Hand-over after the visit to the switch customer.

They join rack switches into a stack and need a passive, shielded copper stacking cable with a screw-locked plug at each end. Technicians fit it from the rear aisle with the switches running. Volume is 100,000 cables a year.

**The adapter (fixed)**
- The port takes a nose 18.4 × 6.2 mm, reaching 28.3 mm past the adapter's flat face, which is the stop.
- A board-edge socket, 4 mm thick and wider than the nose, fills the last 6.5 mm. Above it the port is only 15.5 mm wide.
- The socket takes a board edge 1.0 mm thick and 16.4 mm wide, 19 contacts a face at 0.8 mm, 0.4 to 1.0 mm behind the nose's tip. It pushes back with up to 55 N.
- The port's upper side has a key relief, 15 wide, 3 high and 9.5 mm deep.
- Two M3 × 0.5 holes, 8 mm deep, lie 9.5 mm across and 6 mm up or down from the port's centre: upper left and lower right as you face it.

**Targets**
- 500 mm from tip to tip, within 20 mm; 200 g at most.
- Rigid plug behind the adapter's face: within 28 wide, 20 high and 80 mm deep, with the screws in any position.
- Cable turns at 75 mm radius.
- Four lanes each way at 10 Gb/s, 100 ± 10 ohms, screened from end to end. The switch supplies 3.3 V and reads an identity record over two wires.
- No tools, no loose parts, no upside-down entry. Screws stand 0.5 N m.
- Locked, it holds an 89 N pull on the cable. Pushed in but not screwed, it takes 80 N sideways at the plug's rear face without bending permanently.
- A flat label of at least 15 × 10 mm on each plug.
- Dry, indoors, 0 to 40 °C.

We are a cable-assembly house with moulding, machining, soldering and test. Our suppliers cover stampings, extrusions, circuit boards, castings, turned and headed parts, plating, wire and general hardware.

The designer's answer:

**What the port leaves me**

The port fixes the nose, the board edge and the screw positions. What I choose is how to hold a soldered card in a nose only 6.2 mm thick, and how to keep three loads off the solder: 89 N along the cable, 80 N across the plug, and 55 N from the socket.

The sideways load is the hard one. Before the screws are done up, only the nose holds the plug. With the rear face 42.5 mm behind the adapter, the moment at the port's mouth is 80 N × 42.5 mm = 3.4 N m.

**Two halves or a tube**

A one-piece tubular shell would be far stiffer in the nose. But the card, with pairs soldered to both faces, would have to go in blind from the rear, and a separate end cap would then carry the cable's pull. I split the shell on the card's plane instead. The card and the cable's end are laid into one half and the other closes on them.

The price is that the halves are not joined along the nose, so each bends as its own shallow channel. I make the lips 1 mm thick toward the tip, where the socket needs the room, and thicken them inward to 2 mm at the root over 18 mm. At the mouth the two sections together have I of about 42 mm⁴, with 1.9 mm to the far edge: 3,400 × 1.9 / 42 is about 155 MPa. Just inside, where rebates thin the upper half's sides, I estimate 170 MPa. Lips of 1 mm all the way would see over 200 MPa at the mouth.

Die-cast zinc yields at about 220 MPa. A common aluminium die-casting alloy yields near 160, so this section would already be at its limit. Zinc it is, nickel-plated so that the faces bond electrically. At 200,000 of each half a year, hot-chamber casting suits it. It asks for 1 degree of draft outside and 2 inside, for cored screw holes, and for slides at the thumbscrew bores and hooks.

**Closing the shell around the screws**

The adapter's holes put the thumbscrews at opposite corners, so each half gets one. Four M2 × 10 thread-forming screws close the shell, two from each face. Each pair's heads sit in the corners free of that half's thumbscrew, and the threads go into cored spigots on the other half.

The last closing screw is 43 mm from the nose's tip. Two hooks on the base shell therefore reach over sloped noses on the top shell, with 0.15 mm of play. They carry no preload; they only stop the nose from being prised open.

Beyond the hooks each lip stands alone beside the socket. If the lips were flush with the rest of the nose, the port would push back on its tip with 3.4 N m / 28.3 mm = 120 N under the sideways load. Over the socket's 6.5 mm, that would bend the upper lip, 15.2 mm wide and 1 mm thick, at about 310 MPa. The lips would also clear the socket by only (6.2 - 2 × 1 - 4) / 2 = 0.1 mm.

So from the hooks to the tip each lip slopes away by 0.15 mm outside, and inside it is cut 0.15 mm deeper. That leaves 0.7 mm of metal at the tip, before its lead-in, and 0.25 mm to the socket. The nose bears just behind the hooks, 19.75 mm in, with 3.4 N m / 19.75 mm = 172 N, and there its side walls back it.

This works with up to 0.25 mm of slack in the port's height. The tip, 8.55 mm further in, then swings 0.25 × 8.55 / 19.75 = 0.11 mm beyond the bearing point, against 0.15 mm outside. It ends 0.125 + 0.11 = 0.23 mm off centre, against 0.25 mm inside.

Three tongues lap the seam on each side, with gaps of 7.5 mm at most between them. A 5 GHz wave is 60 mm long, so the gaps are short against it.

The body comes out at 24.5 × 18 mm. Most side walls are 1.7 mm, but beside the thumbscrew that would foul the shank by 0.8 mm, draft included, so the wall there is 0.7 at the seam.

**Thumbscrews that get out of the way**

Each screw reaches 6.5 mm past the adapter's face. If it could not slide, its tip would meet the adapter with the card still about 1 mm short of the socket. So it floats back 7.5 mm.

To keep it captive I compare a clip on the shank with a fork cast on the opposite half. The clip is 400,000 more pieces a year. The fork costs no piece: closing the shell drops it into the screw's 2.3 mm waist.

The grip is 5.8 mm across and 21.5 mm long, so it ends 4 mm behind the boot, where fingers can reach it. A loose screw can lean about 0.8 mm at the grip's end. A 7 mm grip would then pass the 20 mm height limit. Fingers won't reach 0.5 N m on 5.8 mm, so the end is slotted for a stuck screw.

At 0.5 N m, preload is about 0.5 / (0.2 × 0.003) = 830 N, or 200 MPa in the waist. With the whole torque in torsion as well (209 MPa), the combined stress is about 410 MPa. The cold-worked boron steel must yield above that, which its supplier has yet to show. I have the screws cold-formed from wire, with thread and knurl rolled and the waist turned.

**Card and key**

The card is a four-layer laminate. Notches 18 mm long and 1 mm deep in its edges sit over rails in the shells. The base shell's rails are the closer fit, 0.05 mm, so they take the socket's push: 55 N / (2 × 0.9 × 0.5 mm) = 61 MPa on average. The rails have a lead-in slope, so contact starts on an edge and the local pressure is higher. Four pips pinch the card near its rear end.

Ground fingers are the longest, then supply, then signals, for plugging in live.

The identity memory sits 49 mm from the rear face. Under the plain lip it would have under 1 mm of height. A hollow pad on the top shell, 14.2 mm wide and 2.5 high, gives it room and is also the key. Upside down, the pad meets the adapter with the nose 19.5 mm in, before the card reaches the socket.

**Holding the cable without squeezing it**

I buy cable with eight 30 AWG twinaxial pairs, foil and braid, 6.5 mm across. Half a metre is short enough to stay passive.

Clamping the jacket between the halves would need some 150 N of squeeze at a friction of 0.3 on both sides, and the pairs would feel it. Instead the braid is folded back over a brass support ring, wrapped in copper foil, and crimped under a brass ferrule. The ring takes the squeeze. It bears on a lip in the shell's bulkhead over 13.9 mm², so 89 N gives 6 MPa.

The ferrule is crimped to a hexagon 9.2 mm across flats, which stops twist. The closed shells pinch it by 0.05 mm a side, and that bonds the screen. Between ferrule and card the pairs arch, with at least 0.8 mm of slack, so a pull does not reach the solder. Epoxy covers the joints.

A slotted thermoplastic-elastomer boot, moulded on the jacket, spreads the bend at the exit. Its flange is trapped behind the rear wall.

**Building it**

1. Slip the rings on, strip the jacket, fold back and tape the braid.
2. Slide on the ferrules, crimp them and mould the boots.
3. Solder the pairs to the cards and pot the joints.
4. Push a thumbscrew into each half.
5. Lay card, ferrule and flange in the base shell.
6. Hook the top shell in at the nose, swing it shut and drive four screws.
7. Program the memories, test and label.

**Check against the brief**

- Length: met, 500 mm nominal; the cut must hold the 20 mm.
- Mass: met, 177 g.
- Room behind the adapter: met. The plug is 24.8 × 18 mm over body and grips, and 71.5 mm deep with screws drawn back. A leaning screw stays inside 28 × 20.
- Port, socket and M3 holes: met by size, except for the card's edge, which isn't shown. It is 0.9 mm behind the tip, and play in the rails makes that 0.85 to 0.95. Only 0.05 mm is then left to the 1.0 mm limit for the tolerances of card and castings. These must be added up before the cards are ordered, and the edge moved toward the middle of its range, 0.7 mm.
- Turn at 75 mm: to be tested. The ten-diameter rule gives 65 mm, which the cable supplier must confirm.
- Sideways 80 N: to be tested. The root sees about 170 MPa against 220, a modest margin. The lips beyond the hooks stay out of the load only if the port's height has no more than 0.25 mm of slack, which the brief doesn't give. Bearing behind the hooks also lets the plug tip slightly more than bearing at the tip would, and the card's edge must stand that in the socket. Both must be checked on the adapter before release and before the casting dies are ordered.
- Cable pull of 89 N: to be tested. The shell is lightly loaded; the braid is the weak link, at an estimated 150 to 200 N.
- Socket push of 55 N: to be tested, because of the edge contact at the rails.
- Screw torque of 0.5 N m: not shown. The waist sees about 410 MPa, and I have no yield strength for the wire as formed. If it falls short, the screws must be hardened and tempered.
- No tools, captive screws, one way in: met.
- Lanes, impedance, screening and identity: to be tested. I estimate 91 ohms at the potted pads, close to the lower limit, so their size and spacing under epoxy must be worked out before the card's layout is released.
- Label: met, 17.5 × 12 mm in a recess.
- Dry, 0 to 40 °C: met. Nothing seals against water.

One habit to teach: tighten the two screws in turn, since either one alone pulls off-centre and tips the plug.

design.py (build123d, millimetres) builds the pieces and their assembly, and ends with product, the parts list, where each made piece names the folder of its shop programs. Its other words: bodies: what moves as one, the first standing still; joins: how the copies of a body hold; joints: a tree, each at 0 in the pose drawn; holds_by: the pair that keeps a setting, or hand, or load; stops: copies that meet at the end of a range; order: each copy with the way it comes from, and how far; show: about six seconds of the product at work; stands: false if it is held, hung or bolted down; set: formed after fitting; along: threaded on before the wire is fixed; part_of: the larger machine; in_place: wound, tied or threaded where it sits; yearly: how many are made in a year; spec: the ratings, loads, sizes and flows of such a product; tools: tool points with their payload.

FILE: design.py
"""Switch stacking cable, 50 cm: two die-cast plugs with paddle cards and captive thumbscrews.

A plug's own axes: x from its rear face to its tip, y across the card, z from the seam to the label.
"""
import math

from build123d import *


# Shells
outer_draft, core_draft, spigot_draft, pilot_draft, lead_draft = 1, 2, 5, 0.5, 10
body_l, body_w, body_t, edge_r = 42.5, 24.5, 18, 0.4
slope_x, taper_x, neck_w, neck_t = 33, 38.5, 19.5, 7
snout_l, snout_w, snout_t = 28.3, 18.4, 6.2
lip_t, lip_lead, corner_l, corner_w = 1, 0.3, 2.2, 1.1
window_l, plate_w, top_lip_w = 6.7, 16.6, 15.2
hook_l, hook_reach, hook_land = 1.7, 1.1, 0.3
pad_x, pad_l, pad_w, pad_h, pad_top_l, pad_top_w = 43, 8.3, 14.2, 2.5, 2.3, 9.2
recess_x, recess_l, recess_w, recess_h, recess_r = 17.3, 18, 12.5, 0.2, 1.2
groove_x, groove_w, groove_h = 20, 3, 1.2
roof, rear_wall, side_wall, trough_wall, slope_wall, inner_r = 1.1, 1.5, 1.7, 0.7, 1.5, 0.6
channel_w, slot_t, ledge_relief, play, close_play = 14.6, 1.1, 0.3, 0.15, 0.05
bite = 0.05  # how far the closed shells press into ferrule and card
root_t, root_run = 2, 18  # the lips thicken inward toward the snout's root
lip_relief = 0.15  # taken off the lips toward the tip, outside and inside, to clear port and socket
boss_l, boss_y, sleeve_z = 5.6, 6.2, 3.2
spigot_d, spigot_h, tongue_h, tongue_gap = 4, 3, 1, 0.6
snout_tongue_l, snout_tongue_w, snout_tongue_h = 11, 0.85, 0.8
fork_x, fork_t, fork_y, fork_h, fork_leg, fork_gap, fork_lead = 20, 2.6, 7, 5.4, 7.2, 2.6, 0.4
bulkhead_t, rib_x, rib_t, rib_w = 3, 10.8, 1.4, 13.4
clamp_x, pip_d = 35, 0.5

# Shell screws, DIN 7500 M2 x 10, which form their thread in cored holes
screw_xs, screw_y, head_d, head_sunk, sink_d = (4.8, 27.8), 9.2, 3.8, 0.15, 4.1
recess_d, lobe_d = 1.75, 0.6  # hexalobular, T6
screw_d, screw_l, screw_pitch, screw_hole, head_h = 2, 10, 0.4, 2.4, 1.2
pilot_d, pilot_l = 1.85, 5.2

# Thumbscrews, M3 x 0.5 into the adapter
thumb_y, thumb_z, thread_d, thread_pitch, thumb_l = 9.5, 6, 3, 0.5, 49
grip_d, grip_l, grip_chamfer, flutes, flute_h = 5.8, 21.5, 0.6, 24, 0.18
slot_w, slot_h, shank_d, bore_d = 1, 1.5, 3.3, 3.6
waist_d, waist_x, thread_x, float_l = 2.3, 18, 34, 7.5  # the tip draws back behind the shell's shoulder

# Paddle card: enters the adapter's edge socket
card_w, card_t, card_back = 16.4, 1, 0.9
fingers, finger_pitch, memory_x = 19, 0.8, 49
card_x, notch_x, notch_l, notch_h, notch_r = 32, 50.5, 18, 1, 0.5
solder_x, solder_l, solder_pitch = 37, 2.4, 1
pot_l, pot_w, pot_h = 6, 13.6, 1.5

# Cable, boots and ferrules
cable_d, label_t, wrap_l, wrap_starts = 6.5, 0.1, 51, (61, 139, 214)
cable_way = [(-73, 46, 14), (-71, 73, 16), (-57, 106, 20), (-31, 135, 22), (-6, 139, 23), (20, 132, 22), (38, 118, 21), (57, 72, 17), (59, 39, 14)]
boot_l, boot_d, root_d, root_l, cone_l = 17.5, 9.5, 13.5, 0.8, 7.5
boot_slot_x, boot_slot_pitch, boot_slot_w, bridge_w = -15, 2.9, 1.1, 1.6
flange_d, flange_x, flange_l = 12, 1.9, 2
ring_x, ring_l, ring_d, ring_bore = 5.6, 7, 8, 6.8
braid_t, tape_t, crimp = 0.2, 0.13, 0.08  # two crossing wires, two turns of foil, and what the crimp takes off them
ferrule_l, ferrule_af, ferrule_r = 6, 9.2, 2.2
pair_w, pair_t, wire_d = 1.7, 0.9, 0.25  # eight 30 AWG twinaxial pairs, each with its drain on top between the cores
pair_lanes = [(0.95, 1.6, 1.5 * solder_pitch), (1.9, 0.55, 4.5 * solder_pitch)]  # y and z in the bundle, y on the card
slack_xs, slack_z = (19, 25), 3.6  # the pairs arch on their way to the card

plugs = [Pos(-66, -6.5, 14.1) * Rot(Z=-83.5) * Rot(Y=1) * Rot(X=-82), Pos(58.5, -2, 13.3) * Rot(Z=-90.5) * Rot(Y=-3) * Rot(X=25)]
boot_turns = (30, 75)

tip_x = body_l + snout_l
window_x = tip_x - window_l
nose_x = window_x - hook_l - play
label_l, label_w = recess_l - 0.5, recess_w - 0.5
card_tip = tip_x - card_back
roof_z, lip_z = body_t / 2 - roof, snout_t / 2 - lip_t
trough_x, sleeve_x = screw_xs[0] + boss_l / 2, screw_xs[1] - boss_l / 2
collar_x = fork_x + fork_t / 2 - (thumb_z - shank_d / 2) * math.tan(math.radians(core_draft)) + float_l
room_x, jacket_end = body_l - slope_wall, ring_x + ring_l
braid_d = ring_d + 2 * (braid_t - crimp)
tape_d = braid_d + 2 * tape_t
seat_z = body_t / 2 - head_sunk - head_h + (screw_hole - screw_d) / 2
upright = (Align.CENTER, Align.CENTER, Align.MIN)


def both_sides(*points):
    """A closed outline from the points of its +y side."""
    return [(x, -y) for x, y in points] + [(x, y) for x, y in reversed(points)]


def make_body():
    """The solid outside of half a plug's body, with its countersinks."""
    with BuildPart() as body:
        with BuildSketch():
            Polygon(*both_sides((-1, body_w / 2), (taper_x, body_w / 2), (body_l, neck_w / 2)), align=None)
        extrude(amount=body_t / 2, taper=outer_draft)
        with BuildSketch(Plane.XZ):
            Polygon((0, 0), (body_l, 0), (body_l, neck_t / 2), (slope_x, body_t / 2), (0, body_t / 2), align=None)
        extrude(amount=body_w, both=True, mode=Mode.INTERSECT)
        fillet([e for e in body.edges() if e.center().Z > neck_t / 2 + 0.5 and abs(e.center().Y) > neck_w / 2 and e.center().X > 1], edge_r)
        with Locations(*[(x, -screw_y, seat_z) for x in screw_xs]):
            cone_h = (sink_d - screw_hole) / 2
            Cone(screw_hole / 2, sink_d / 2, cone_h, align=upright, mode=Mode.SUBTRACT)
            with Locations((0, 0, cone_h)):
                Cylinder(sink_d / 2, head_h, align=upright, mode=Mode.SUBTRACT)
    return body.part


def make_lip(width, root_w):
    """The solid snout under a lip: cut corners, and a lead-in along its tip."""
    step = [(window_x, root_w / 2), (window_x, width / 2)] if root_w > width else []
    with BuildPart() as lip:
        with BuildSketch():
            Polygon(*both_sides((taper_x, root_w / 2), *step, (tip_x - corner_l, width / 2), (tip_x, width / 2 - corner_w)), align=None)
        extrude(amount=snout_t / 2, taper=outer_draft)
        chamfer(lip.edges().group_by(Axis.Z)[-1].sort_by(Axis.X)[-1], lip_lead)
        # Slopes away from the hooks to the tip, so that the port bears on the snout behind them
        split(bisect_by=Plane((nose_x, 0, snout_t / 2), z_dir=(lip_relief, 0, tip_x - nose_x)), keep=Keep.BOTTOM)
    return lip.part


def make_pad(wall=0):
    """The bevelled pad on the top shell's snout; with a wall, the hollow under it."""
    with BuildPart() as pad:
        with BuildSketch(Plane.XY.offset(snout_t / 2 - wall)), Locations((pad_x + pad_l / 2, 0)):
            Rectangle(pad_l - 2 * wall, pad_w - 2 * wall)
        with BuildSketch(Plane.XY.offset(snout_t / 2 + pad_h - wall)), Locations((pad_x + pad_l - 0.2 - (pad_top_l + wall) / 2, 0)):
            Rectangle(pad_top_l - wall, pad_top_w - wall)
        loft(ruled=True)
    return pad.part


def make_top_outside():
    with BuildPart() as top:
        with BuildSketch(), Locations((taper_x, 0)):
            Rectangle(nose_x - taper_x, snout_w, align=(Align.MIN, Align.CENTER))
        extrude(amount=lip_z, taper=outer_draft)
        chamfer(top.edges().group_by(Axis.Z)[-1].sort_by(Axis.X)[-1], hook_reach)
        add([make_body(), make_lip(top_lip_w, plate_w), make_pad()])
        fillet(top.edges().filter_by(Axis.Y).sort_by_distance((pad_x + pad_l, 0, snout_t / 2))[0], lip_lead)
        with BuildSketch(Plane.XY.offset(body_t / 2)), Locations((recess_x, 0)):
            RectangleRounded(recess_l, recess_w, recess_r)
        extrude(amount=-recess_h, mode=Mode.SUBTRACT)
    return top.part


def make_base_outside():
    with BuildPart() as base:
        add([make_body(), make_lip(snout_w, snout_w)])
        with BuildSketch(Plane.XY.offset(body_t / 2)), Locations((groove_x, 0)):
            RectangleRounded(body_l - groove_x, groove_w, inner_r, align=(Align.MIN, Align.CENTER))
        extrude(amount=-groove_h, taper=core_draft, mode=Mode.SUBTRACT)
    return base.part


def make_room():
    # The hollow of half a body, with its bulkhead, bosses, ribs, the fork's root and the thumbscrew's sleeve left standing
    half_w = body_w / 2 - side_wall
    with BuildPart() as room:
        with BuildSketch() as plan:
            Polygon(*both_sides((trough_x, half_w), (taper_x - 1, half_w), (room_x, card_w / 2 + 2 * play)), align=None)
            with Locations((trough_x, 0)):
                Rectangle(sleeve_x - trough_x, body_w / 2 - trough_wall, align=Align.MIN)
            for x, length, y in ((screw_xs[1], boss_l, boss_y), (clamp_x, rib_t, channel_w / 2)):
                with Locations((x, 0)), GridLocations(0, body_w / 2 + y, 1, 2):
                    Rectangle(length, body_w / 2 - y, mode=Mode.SUBTRACT)
            with Locations((fork_x, -fork_y)):
                Rectangle(fork_t, body_w, align=(Align.CENTER, Align.MAX), mode=Mode.SUBTRACT)
            fillet(plan.vertices(), inner_r)
            with Locations((rib_x, 0)):
                RectangleRounded(rib_t, rib_w, edge_r, mode=Mode.SUBTRACT)
        extrude(amount=roof_z)
        draft(room.faces().filter_by(Axis.Z, reverse=True), Plane.XY, core_draft)
        split(bisect_by=Plane((slope_x, 0, body_t / 2 - slope_wall), z_dir=(body_t - neck_t, 0, 2 * (body_l - slope_x))), keep=Keep.BOTTOM)
        with BuildSketch(), Locations((rear_wall, 0)):  # the boot's flange lies behind the bulkhead
            RectangleRounded(trough_x - bulkhead_t - rear_wall, 2 * boss_y, 2 * edge_r, align=(Align.MIN, Align.CENTER))
        extrude(amount=roof_z, taper=core_draft)
        fillet([e for e in room.edges() if min(v.Z for v in e.vertices()) > 1], edge_r)
        with BuildSketch(Plane.XY.offset(sleeve_z)), Locations((screw_xs[1], boss_y + inner_r)):
            Rectangle(body_l, body_w, align=Align.MIN)
        extrude(amount=roof_z, taper=-core_draft, mode=Mode.SUBTRACT)
        fillet([e for e in room.edges() if abs(e.center().Z - sleeve_z) < 0.01 and e.center().Y > boss_y + inner_r + 0.01], edge_r)
    return room.part


def make_channel():
    # The hollow of half a snout, with open sides at its tip
    with BuildPart() as channel:
        with BuildSketch():
            Polygon(*both_sides((taper_x, channel_w / 2), (window_x, channel_w / 2), (window_x, body_w / 2), (tip_x + 1, body_w / 2)), align=None)
        extrude(amount=lip_z + lip_relief, taper=core_draft)
        split(bisect_by=Plane((body_l, 0, snout_t / 2 - root_t), z_dir=(lip_t - root_t, 0, root_run)), keep=Keep.BOTTOM)
    return channel.part


def make_bore_pins(beyond=0):
    """The thumbscrew's rear and front bores, which widen outward."""
    grow = math.tan(math.radians(outer_draft))
    pins = []
    for inner, outer, sign in ((trough_x + inner_r, 0, -1), (sleeve_x - inner_r, body_l, 1)):
        r = bore_d / 2 + grow * abs(outer - inner)
        with BuildPart() as pin:
            with BuildSketch(Plane.XY.shift_origin((0, thumb_y, 0)).offset(thumb_z)):
                Polygon((inner, 0), (inner, bore_d / 2), (outer, r), (outer + sign * (beyond + 1), r), (outer + sign * (beyond + 1), 0), align=None)
            revolve(axis=Axis((0, thumb_y, thumb_z), (1, 0, 0)))
        pins.append(pin.part)
    return pins


def card_outline(grow=0):
    with BuildSketch() as card:
        with Locations((card_x - grow, 0)):
            Rectangle(card_tip - card_x + 2 * grow, card_w + 2 * grow, align=(Align.MIN, Align.CENTER))
        with Locations((notch_x, 0)), GridLocations(0, card_w, 1, 2):
            RectangleRounded(notch_l - 2 * grow, 2 * (notch_h - grow), notch_r - grow, mode=Mode.SUBTRACT)
    return card.sketch


def make_shell(outside, card_play):
    # What both halves have inside
    with BuildPart() as shell:
        add(outside)
        add([make_room(), make_channel()], mode=Mode.SUBTRACT)
        # The card's pocket, with a rail in each of its notches, and two pips that clamp it
        with BuildSketch(Plane.XY.offset(slot_t / 2)):
            add(card_outline(card_play))
        extrude(amount=-slot_t / 2, taper=-lead_draft, mode=Mode.SUBTRACT)
        with BuildSketch(Plane.XY.offset(card_t / 2 - bite)), Locations((clamp_x, 0)), GridLocations(0, (card_w + channel_w) / 2, 1, 2):
            Circle(pip_d / 2)
        extrude(amount=(slot_t - card_t) / 2 + bite, taper=-45)
        # The boot's opening, the lip that takes the cable's pull, and the ferrule's seat, whose flat pinches it
        for d, length in ((boot_d, flange_x), (ring_bore, ring_x)):
            with BuildSketch(Plane.YZ):
                Circle(d / 2)
            extrude(amount=length, mode=Mode.SUBTRACT)
        with BuildSketch(Plane.YZ.offset(ring_x)) as seat:
            RegularPolygon(ferrule_af / 2 + close_play, 6, major_radius=False)
            Rectangle(body_w, ferrule_af - 2 * bite, mode=Mode.INTERSECT)
            fillet(seat.vertices(), ferrule_r / 2)
        extrude(amount=ring_l, mode=Mode.SUBTRACT)
        # Two tongues along the seam; the other half's lie in the trough and in a rebate
        lap_y, lap_w = body_w / 2 - trough_wall, side_wall - trough_wall
        tongue_y, front_x = lap_y - play, sleeve_x + boss_l + tongue_gap
        with BuildSketch():
            for x0, x1 in ((trough_x + 1, sleeve_x - 1), (front_x, taper_x - 1)):
                with Locations((x0, -tongue_y)):
                    Rectangle(x1 - x0, lap_w - play, align=Align.MIN)
        extrude(amount=-tongue_h, taper=core_draft)
        with BuildSketch(), Locations(((front_x + taper_x - 1) / 2, lap_y)):
            Rectangle(taper_x - 1 - front_x + 2 * tongue_gap, lap_w + inner_r, align=(Align.CENTER, Align.MAX))
        extrude(amount=tongue_h + play, taper=core_draft, mode=Mode.SUBTRACT)
        # The fork that keeps the other half's thumbscrew captive: a saddle over the waist, and a leg down its inner side
        with BuildSketch(), Locations((fork_x, -tongue_y)):
            RectangleRounded(fork_t, tongue_y - fork_y, inner_r, align=(Align.CENTER, Align.MIN))
        extrude(amount=-fork_leg, taper=core_draft)
        with BuildSketch(Plane.YZ.offset(fork_x)):
            with Locations((-thumb_y, -thumb_z)):
                Circle(fork_gap / 2)
                Rectangle(fork_gap, fork_gap, align=(Align.CENTER, Align.MAX))
            with Locations((-thumb_y, -fork_h)):
                Rectangle(fork_gap, fork_gap, align=Align.MAX)
            with Locations((-thumb_y, -fork_leg)):
                Trapezoid(fork_gap + 2 * fork_lead, 2 * fork_lead, 60, align=(Align.CENTER, Align.MIN))
        extrude(amount=fork_t, both=True, mode=Mode.SUBTRACT)
        add(make_bore_pins(), mode=Mode.SUBTRACT)
        # Cored spigots on one side; sockets and screw holes on the other
        with BuildSketch(), Locations(*[(x, screw_y) for x in screw_xs]):
            Circle(spigot_d / 2)
        extrude(amount=-spigot_h, taper=spigot_draft)
        with BuildSketch(Plane.XY.offset(-spigot_h)), Locations(*[(x, screw_y) for x in screw_xs]):
            Circle(pilot_d / 2)
        extrude(amount=pilot_l, taper=pilot_draft, mode=Mode.SUBTRACT)
        with Locations(*[(x, screw_y, -spigot_h) for x in screw_xs]):
            Cone(screw_d / 2 + close_play, pilot_d / 2 - close_play, screw_pitch, align=upright, mode=Mode.SUBTRACT)
        with BuildSketch(), Locations(*[(x, -screw_y) for x in screw_xs]):
            Circle(spigot_d / 2 + play)
        extrude(amount=spigot_h + play, taper=spigot_draft, mode=Mode.SUBTRACT)
        with Locations(*[(x, -screw_y, spigot_h) for x in screw_xs]):
            Cone(screw_hole / 2 + play, screw_hole / 2, seat_z - spigot_h, align=upright, mode=Mode.SUBTRACT)
    return shell.part


def make_top_shell():
    with BuildPart() as top:
        add(make_shell(make_top_outside(), play))
        add(make_pad(lip_t), mode=Mode.SUBTRACT)  # room over the memory
        extrude(make_pad(lip_t).faces().sort_by(Axis.Z)[0], amount=lip_z, taper=-core_draft, mode=Mode.SUBTRACT)
        with BuildSketch(), Locations((notch_x - snout_tongue_l / 2 - play, 0)):  # rebates for the base shell's tongues
            Rectangle(play + snout_tongue_l + tongue_gap, channel_w + 2 * (snout_tongue_w + play), align=(Align.MIN, Align.CENTER))
        extrude(amount=snout_tongue_h + play, taper=core_draft, mode=Mode.SUBTRACT)
        with BuildSketch(), Locations((nose_x - 0.5, 0)):  # the ledges clear the card as the shell swings shut
            Rectangle(window_l, plate_w, align=(Align.MIN, Align.CENTER))
        extrude(amount=slot_t / 2 + ledge_relief, mode=Mode.SUBTRACT)
    return top.part


def hook_throat():
    """The inside of a hook, as x and z from the seam to its tip. Its slope catches the top shell's nose, with play."""
    x, z = nose_x + play, hook_reach - lip_z
    return [(x, 0), (x, z), (x - (lip_z - hook_land + z), hook_land - lip_z)]


def make_base_shell():
    with BuildPart() as base:
        add(make_shell(make_base_outside(), close_play))
        with BuildSketch(Plane.XY.offset(roof_z)), Locations((groove_x - 2 * roof, 0)):  # backs the groove
            RectangleRounded(slope_x + 3 * roof - groove_x, groove_w + 2 * roof, roof, align=(Align.MIN, Align.CENTER))
        extrude(amount=-groove_h, taper=core_draft)
        with BuildSketch(), Locations((notch_x, 0)), GridLocations(0, channel_w + snout_tongue_w, 1, 2):  # tongues that lap the snout's seam
            Rectangle(snout_tongue_l, snout_tongue_w)
        extrude(amount=-snout_tongue_h, taper=core_draft)
        hook_t = (snout_w - plate_w) / 2 - play
        with BuildSketch(Plane.XZ.offset((snout_w - hook_t) / 2), Plane.XZ.offset((hook_t - snout_w) / 2)):
            Polygon(*hook_throat(), (hook_throat()[-1][0], -lip_z), (window_x, -lip_z), (window_x, 0), align=None)
        extrude(amount=hook_t / 2, both=True)
    return base.part


def knurl_section():
    """The grip's straight knurl: round crests and round roots."""
    wave = [Vector((grip_d - flute_h * depth) / 2, 0).rotate(Axis.Z, 90 * k / flutes) for k, depth in enumerate([1, 0, 1, 2] * flutes + [1])]
    with BuildSketch() as section:
        with BuildLine():
            for k in range(0, 4 * flutes, 2):
                ThreePointArc(*wave[k:k + 3])
        make_face()
    return section.sketch


def make_thumbscrew():
    """Along z, from the grip's shoulder toward the tip."""
    grip, shank, waist, thread = grip_d / 2, shank_d / 2, waist_d / 2, thread_d / 2
    with BuildPart() as screw:
        with BuildSketch(Plane.XZ):
            Polygon((0, -grip_l), (grip - grip_chamfer, -grip_l), (grip + flute_h, grip_chamfer + flute_h - grip_l), (grip + flute_h, 0), (shank, 0),
                    (shank, waist_x), (waist, waist_x), (waist, collar_x), (shank, collar_x), (shank, thread_x - thread_pitch), (thread, thread_x),
                    (thread, thumb_l - thread_pitch), (thread - 0.4, thumb_l), (0, thumb_l), align=None)
        revolve(axis=Axis.Z)
        with BuildSketch():
            Circle(grip_d)
            add(knurl_section(), mode=Mode.SUBTRACT)
        extrude(amount=-grip_l, mode=Mode.SUBTRACT)
        with Locations((0, 0, -grip_l)):
            Box(grip_d, slot_w, 2 * slot_h, mode=Mode.SUBTRACT)
    return screw.part


def make_shell_screw():
    """The head's face is at z = 0."""
    with BuildPart() as screw:
        with BuildSketch(Plane.XZ):
            Polygon((0, 0), (head_d / 2, 0), (head_d / 2, (head_d - screw_d) / 2 - head_h), (screw_d / 2, -head_h),
                    (screw_d / 2, 0.2 - screw_l), (screw_d / 2 - 0.2, -screw_l), (0, -screw_l), align=None)
        revolve(axis=Axis.Z)
        with BuildSketch():
            Circle(recess_d / 2)
            with PolarLocations((recess_d + 0.1) / 2, 6):
                Circle(lobe_d / 2, mode=Mode.SUBTRACT)
        extrude(amount=-head_h / 2, mode=Mode.SUBTRACT)
    return screw.part


def make_paddle_card():
    with BuildPart() as card:
        extrude(card_outline(), amount=card_t)
    return card.part


def make_boot(bore_d=cable_d):
    with BuildPart() as boot:
        with BuildSketch():
            Polygon((-boot_l, bore_d / 2), (flange_x + flange_l, bore_d / 2), (flange_x + flange_l, flange_d / 2), (flange_x, flange_d / 2), (flange_x, boot_d / 2),
                    (0, boot_d / 2), (0, root_d / 2), (-root_l, root_d / 2), (-cone_l, boot_d / 2), (-boot_l, boot_d / 2), align=None)
        revolve(axis=Axis.X)
        for row in range(3):
            with BuildSketch(Plane.YZ.offset(boot_slot_x + row * boot_slot_pitch)):
                Circle(root_d / 2)
                Rectangle(bridge_w, root_d, rotation=90 * row, mode=Mode.SUBTRACT)
            extrude(amount=boot_slot_w / 2, both=True, mode=Mode.SUBTRACT)
    return boot.part


def make_tube(outer_d, inner_d, length):
    with BuildPart() as tube:
        with BuildSketch(Plane.YZ):
            Circle(outer_d / 2)
            Circle(inner_d / 2, mode=Mode.SUBTRACT)
        extrude(amount=length)
    return tube.part


def make_support_ring():
    # Lies on the jacket's end, under the folded-back braid, and keeps the crimp off the pairs
    return make_tube(ring_d, ring_bore, ring_l)


def make_braid_tape():
    # Two turns of copper foil
    return make_tube(tape_d, braid_d, ferrule_l)


def make_ferrule():
    # As crimped
    with BuildPart() as ferrule:
        with BuildSketch(Plane.YZ) as section:
            RegularPolygon(ferrule_af / 2, 6, major_radius=False)
            fillet(section.vertices(), ferrule_r)
            Circle(tape_d / 2, mode=Mode.SUBTRACT)
        extrude(amount=ferrule_l)
    return ferrule.part

def make_pairs():
    # The four pairs that go to one face of a card: two conductors and a drain each, on their pads
    strip_x, lie_z, pad_z = solder_x - solder_l, (card_t + pair_t) / 2, (card_t + wire_d) / 2 - 0.01
    core_y, drain_z = (pair_w - pair_t) / 2, lie_z + (pair_t - wire_d) / 2 - 0.01
    wires = [([(strip_x, side * core_y, lie_z)], side * solder_pitch / 2, solder_x - 1) for side in (1, -1)]
    wires.append(([(strip_x, 0, drain_z), (strip_x + 0.8, 2 * core_y, drain_z + wire_d)], 1.5 * solder_pitch, solder_x - 0.5))  # the drain steps over to its ground pad
    with BuildPart() as pairs:
        for side in (1, -1):
            for y, z, lane in pair_lanes:
                for x, across, high in ((jacket_end, y, z), *[(x, lane, slack_z) for x in slack_xs], (card_x - 1, lane, lie_z), (strip_x, lane, lie_z)):
                    with BuildSketch(Plane.YZ.offset(x)), Locations((side * across, high)):
                        SlotOverall(pair_w, pair_t)
                loft(ruled=True)
                for start, pad_y, land_x in wires:
                    for x, across, high in (*start, (land_x, pad_y, pad_z), (solder_x + 1, pad_y, pad_z)):
                        with BuildSketch(Plane.YZ.offset(x)), Locations((side * (lane + across), high)):
                            Circle(wire_d / 2)
                    loft(ruled=True)
    return pairs.part

def make_potting():
    # Epoxy over the solder joints of one face
    with BuildPart() as bead:
        with BuildSketch(Plane.XY.offset(card_t / 2)), Locations((solder_x - 0.5, 0)):
            RectangleRounded(pot_l, pot_w, 1)
        extrude(amount=pot_h)
        fillet(bead.edges().group_by(Axis.Z)[-1], 0.5)
        add(make_pairs(), mode=Mode.SUBTRACT)
    return bead.part


def point(place, *at):
    return tuple((place * Pos(*at)).position)


def way(place, *along):
    return tuple(Vector(point(place, *along)) - place.position)


def cable_path():
    left, right = plugs
    return Spline(point(left, -boot_l - 1, 0, 0), *cable_way, point(right, -boot_l - 1, 0, 0), tangents=[way(left, -1, 0, 0), way(right, 1, 0, 0)], tangent_scalars=(1, 1)).edge()


def make_cable():
    path = cable_path()
    with BuildPart() as end:
        with BuildSketch():  # the jacket, with the braid folded back over the support ring
            Polygon((-boot_l - 1, 0), (jacket_end + braid_t, 0), (jacket_end + braid_t, ring_d / 2 + braid_t), (jacket_end, ring_d / 2 + braid_t), (ring_x + ferrule_l, braid_d / 2),
                    (ring_x, braid_d / 2), (ring_x, ring_d / 2), (jacket_end, ring_d / 2), (jacket_end, cable_d / 2), (-boot_l - 1, cable_d / 2), align=None)
        revolve(axis=Axis.X)
        with Locations(Pos(), Rot(X=180)):
            add(make_pairs())
    with BuildPart() as cable:
        with BuildSketch(Plane(path @ 0, z_dir=path % 0)):
            Circle(cable_d / 2)
        sweep(path=path)
        with Locations(*plugs):
            add(end.part)
    return cable.part


def make_cable_label(start):
    whole = cable_path()
    path = whole.trim(start / whole.length, (start + wrap_l) / whole.length)
    with BuildPart() as wrap:
        with BuildSketch(Plane(path @ 0, z_dir=path % 0)):
            Circle(cable_d / 2 + 0.02 + label_t)
            Circle(cable_d / 2 + 0.02, mode=Mode.SUBTRACT)
        sweep(path=path)
    return wrap.part


def make_plug_label():
    with BuildPart() as label:
        with BuildSketch():
            RectangleRounded(label_l, label_w, recess_r)
        extrude(amount=label_t)
    return label.part


# The top half of each plug, then its base half, which is the same way round turned over
halves = [plug * Rot(X=turn) for plug in plugs for turn in (0, 180)]

if __name__ == "__main__":
    top_shell, base_shell, thumbscrew, shell_screw = make_top_shell(), make_base_shell(), make_thumbscrew(), make_shell_screw()
    card, boot, potting, label = make_paddle_card(), make_boot(), make_potting(), make_plug_label()
    ring, tape, ferrule = make_support_ring(), make_braid_tape(), make_ferrule()
    assembly = Compound(children=[
        *[half * base_shell for half in halves[1::2]],  # Base shell
        *[half * top_shell for half in halves[::2]],  # Top shell
        *[half * Pos(0, thumb_y, thumb_z) * Rot(Y=90) * thumbscrew for half in halves],  # Thumbscrew
        *[half * Pos(x, -screw_y, body_t / 2 - head_sunk) * shell_screw for half in halves for x in screw_xs],  # Shell screw
        *[plug * Pos(0, 0, -card_t / 2) * card for plug in plugs],  # Paddle card
        *[plug * Rot(X=turn) * boot for plug, turn in zip(plugs, boot_turns)],  # Boot
        *[plug * Pos(ring_x, 0, 0) * ring for plug in plugs],  # Support ring
        *[plug * Pos(ring_x, 0, 0) * tape for plug in plugs],  # Braid tape
        *[plug * Pos(ring_x, 0, 0) * ferrule for plug in plugs],  # Ferrule
        *[half * potting for half in halves],  # Potting
        *[plug * Pos(recess_x, 0, body_t / 2 - recess_h) * label for plug in plugs],  # Plug label
        Pos() * make_cable(),  # Cable-1
        Pos() * make_cable_label(wrap_starts[0]),  # Date label-1
        Pos() * make_cable_label(wrap_starts[1]),  # Part label-1
        Pos() * make_cable_label(wrap_starts[2]),  # Serial label-1
    ])

wraps = ["Date label", "Part label", "Serial label"]
shells = [f"{kind} shell-{n}" for n in (1, 2) for kind in ("Top", "Base")]


def plug_steps(n, plug):
    """From the cable end with its ferrule and boot to the closed plug."""
    top, base = 2 * n - 1, 2 * n
    return [
        {"put": [f"Paddle card-{n}"], "from": way(plug, 1, 0, 0), "travel": 15},
        {"put": [f"Potting-{top}", f"Potting-{base}"], "in_place": "poured"},
        *[{"group": shells[k - 1], "steps": [{"put": [shells[k - 1]]}, {"put": [f"Thumbscrew-{k}"], "from": way(plug, -1, 0, 0), "travel": thumb_l + 2}]} for k in (base, top)],
        {"put": [f"@Base shell-{n}"], "from": way(plug, 0, 0, -1), "travel": 20},
        {"put": [f"@Top shell-{n}"], "turn": {"at": point(plug, nose_x, 0, lip_z + hook_reach - 2 * hook_land), "axis": way(plug, 0, 1, 0), "angle": 6},  # swung about the hooks
         "path": [way(plug, -1.5, 0, 1.2), way(plug, 0, 0, 20)]},
        {"put": [f"Shell screw-{2 * top - 1}", f"Shell screw-{2 * top}"], "from": way(plug, 0, 0, 1), "travel": screw_l + 2},
        {"put": [f"Shell screw-{2 * base - 1}", f"Shell screw-{2 * base}"], "from": way(plug, 0, 0, -1), "travel": screw_l + 2},
        {"put": [f"Plug label-{n}"], "from": way(plug, 0, 0, 1), "travel": 5},
    ]


product = {
    "name": "Switch stacking cable, 50 cm",
    "yearly": 100000,
    "pieces": {
        "Base shell": {"folder": "base_shell", "material": "zinc", "finish": "nickel"},
        "Top shell": {"folder": "top_shell", "material": "zinc", "finish": "nickel"},
        "Thumbscrew": {"folder": "thumbscrew", "material": "bolt steel 23MnB4", "finish": "zinc steel",
                       "threads": [{"male": True, "d": thread_d, "pitch": thread_pitch, "from": [0, 0, thread_x], "to": [0, 0, thumb_l]}]},
        "Paddle card": {"folder": "paddle_card", "material": "FR4", "finish": "green"},
        "Boot": {"folder": "boot", "material": "TPE", "finish": "black rubber"},
        "Support ring": {"folder": "support_ring", "material": "brass C260", "finish": "brass"},
        "Ferrule": {"folder": "ferrule", "material": "brass C260", "finish": "nickel", "set": True},
        "Plug label": {"bought": "self-adhesive polyester label on a roll, 17.5 x 12, blank", "material": "PET", "finish": "white plastic"},
        "Shell screw": {"bought": "DIN 7500 M2x10 thread-forming countersunk screw, hexalobular T6", "material": "steel", "finish": "zinc steel",
                        "threads": [{"male": True, "d": screw_d, "pitch": -screw_pitch, "from": [0, 0, -head_h], "to": [0, 0, -screw_l]}]},
        "Cable": {"bought": "twinaxial cable, 8 pairs 30 AWG 100 ohm, foil and braid, 6.5 across", "material": "PVC", "finish": "black rubber", "grams": 24},  # PVC is the jacket; inside are copper and polyethylene
        "Braid tape": {"bought": "copper foil tape with conductive adhesive, 6 wide", "material": "copper", "finish": "copper"},
        "Potting": {"bought": "epoxy potting resin", "material": "resin", "finish": "black plastic"},  # the resin is a two-part epoxy
        **{name: {"bought": "wrap-round cable label, 51 wide, blank", "material": "PET", "finish": "white plastic"} for name in wraps},
    },
    "bodies": {"cable": [], **{f"screw {k}": [f"Thumbscrew-{k}"] for k in (1, 2, 3, 4)}},
    "joins": [
        *[join for n in (1, 2) for join in (
            [f"Boot-{n}", "Cable-1", "overmould"], [f"Braid tape-{n}", "Cable-1", "glue"], [f"Ferrule-{n}", f"Braid tape-{n}", "crimp"],
            [f"Paddle card-{n}", "Cable-1", "solder"], [f"Plug label-{n}", f"Top shell-{n}", "glue"],
            [f"Potting-{2 * n - 1}", f"Paddle card-{n}", "glue"], [f"Potting-{2 * n}", f"Paddle card-{n}", "glue"])],
        *[[f"{name}-1", "Cable-1", "glue"] for name in wraps],
    ],
    "joints": [{"name": f"thumb{k}", "type": "turn-slide", "on": "cable", "moves": f"screw {k}", "at": point(half, 0, thumb_y, thumb_z),
                "axis": way(half, 1, 0, 0), "range": [-float_l, 0], "holds_by": "hand"}  # free when unplugged; plugged in, the adapter's thread leads and holds it
               for k, half in enumerate(halves, 1)],
    "stops": [stop for k in range(4) for stop in (
        {"joint": f"thumb{k + 1}.slide", "at": 0, "between": [f"Thumbscrew-{k + 1}", shells[k]]},
        {"joint": f"thumb{k + 1}.slide", "at": -float_l, "between": [f"Thumbscrew-{k + 1}", shells[k ^ 1]]})],
    "order": [{"put": ["Cable-1"]},
              {"put": ["Support ring-1", "Support ring-2"], "along": "Cable-1"},  # then the jacket is stripped and the braid folded back
              {"put": ["Braid tape-1", "Braid tape-2"], "in_place": "wound"},
              {"put": ["Ferrule-1", "Ferrule-2"], "along": "Cable-1"},  # slid on from the free ends, and crimped
              {"put": ["Boot-1", "Boot-2"], "in_place": "poured"},  # injected round the cable in their mould, before the pairs are spread
              *plug_steps(1, plugs[0]), *plug_steps(2, plugs[1]), {"put": [f"{name}-1" for name in wraps], "in_place": "wound"}],
    "show": [
        {"move": {f"thumb{k}.slide": -float_l for k in (1, 2, 3, 4)}, "seconds": 1},
        *[{"move": {key: to for k in pair for key, to in ((f"thumb{k}.slide", -float_l * (1 - part)), (f"thumb{k}.turn", 360 * float_l / thread_pitch * part))}, "seconds": 1.25, "steady": True}
          for part in (0.5, 1) for pair in ((1, 3), (2, 4))],
    ],
    "stands": False,
    "part_of": "switch stack",
    "spec": {
        "swap": {"pull": way(plugs[1], -1, 0, 0), "grip": "Top shell-2", "release": "thumb3", "tools": False, "undo": ["Thumbscrew-3", "Thumbscrew-4"]},  # the hand grips both halves, and both thumbscrews free the plug
        "mates": [["Thumbscrew-3", "M3"]],
        "volts": 3.3, "watts": 0.02, "grams": 177,
        "loads": [{"on": "Cable-1", "newtons": 89, "way": way(plugs[1], -1, 0, 0), "at": point(plugs[1], -boot_l - 1, 0, 0)},  # a pull on the cable
                  {"on": "Paddle card-2", "newtons": 55, "way": way(plugs[1], -1, 0, 0)},  # insertion
                  {"joint": "thumb3.turn", "newton_metres": 0.5}],
    },
}
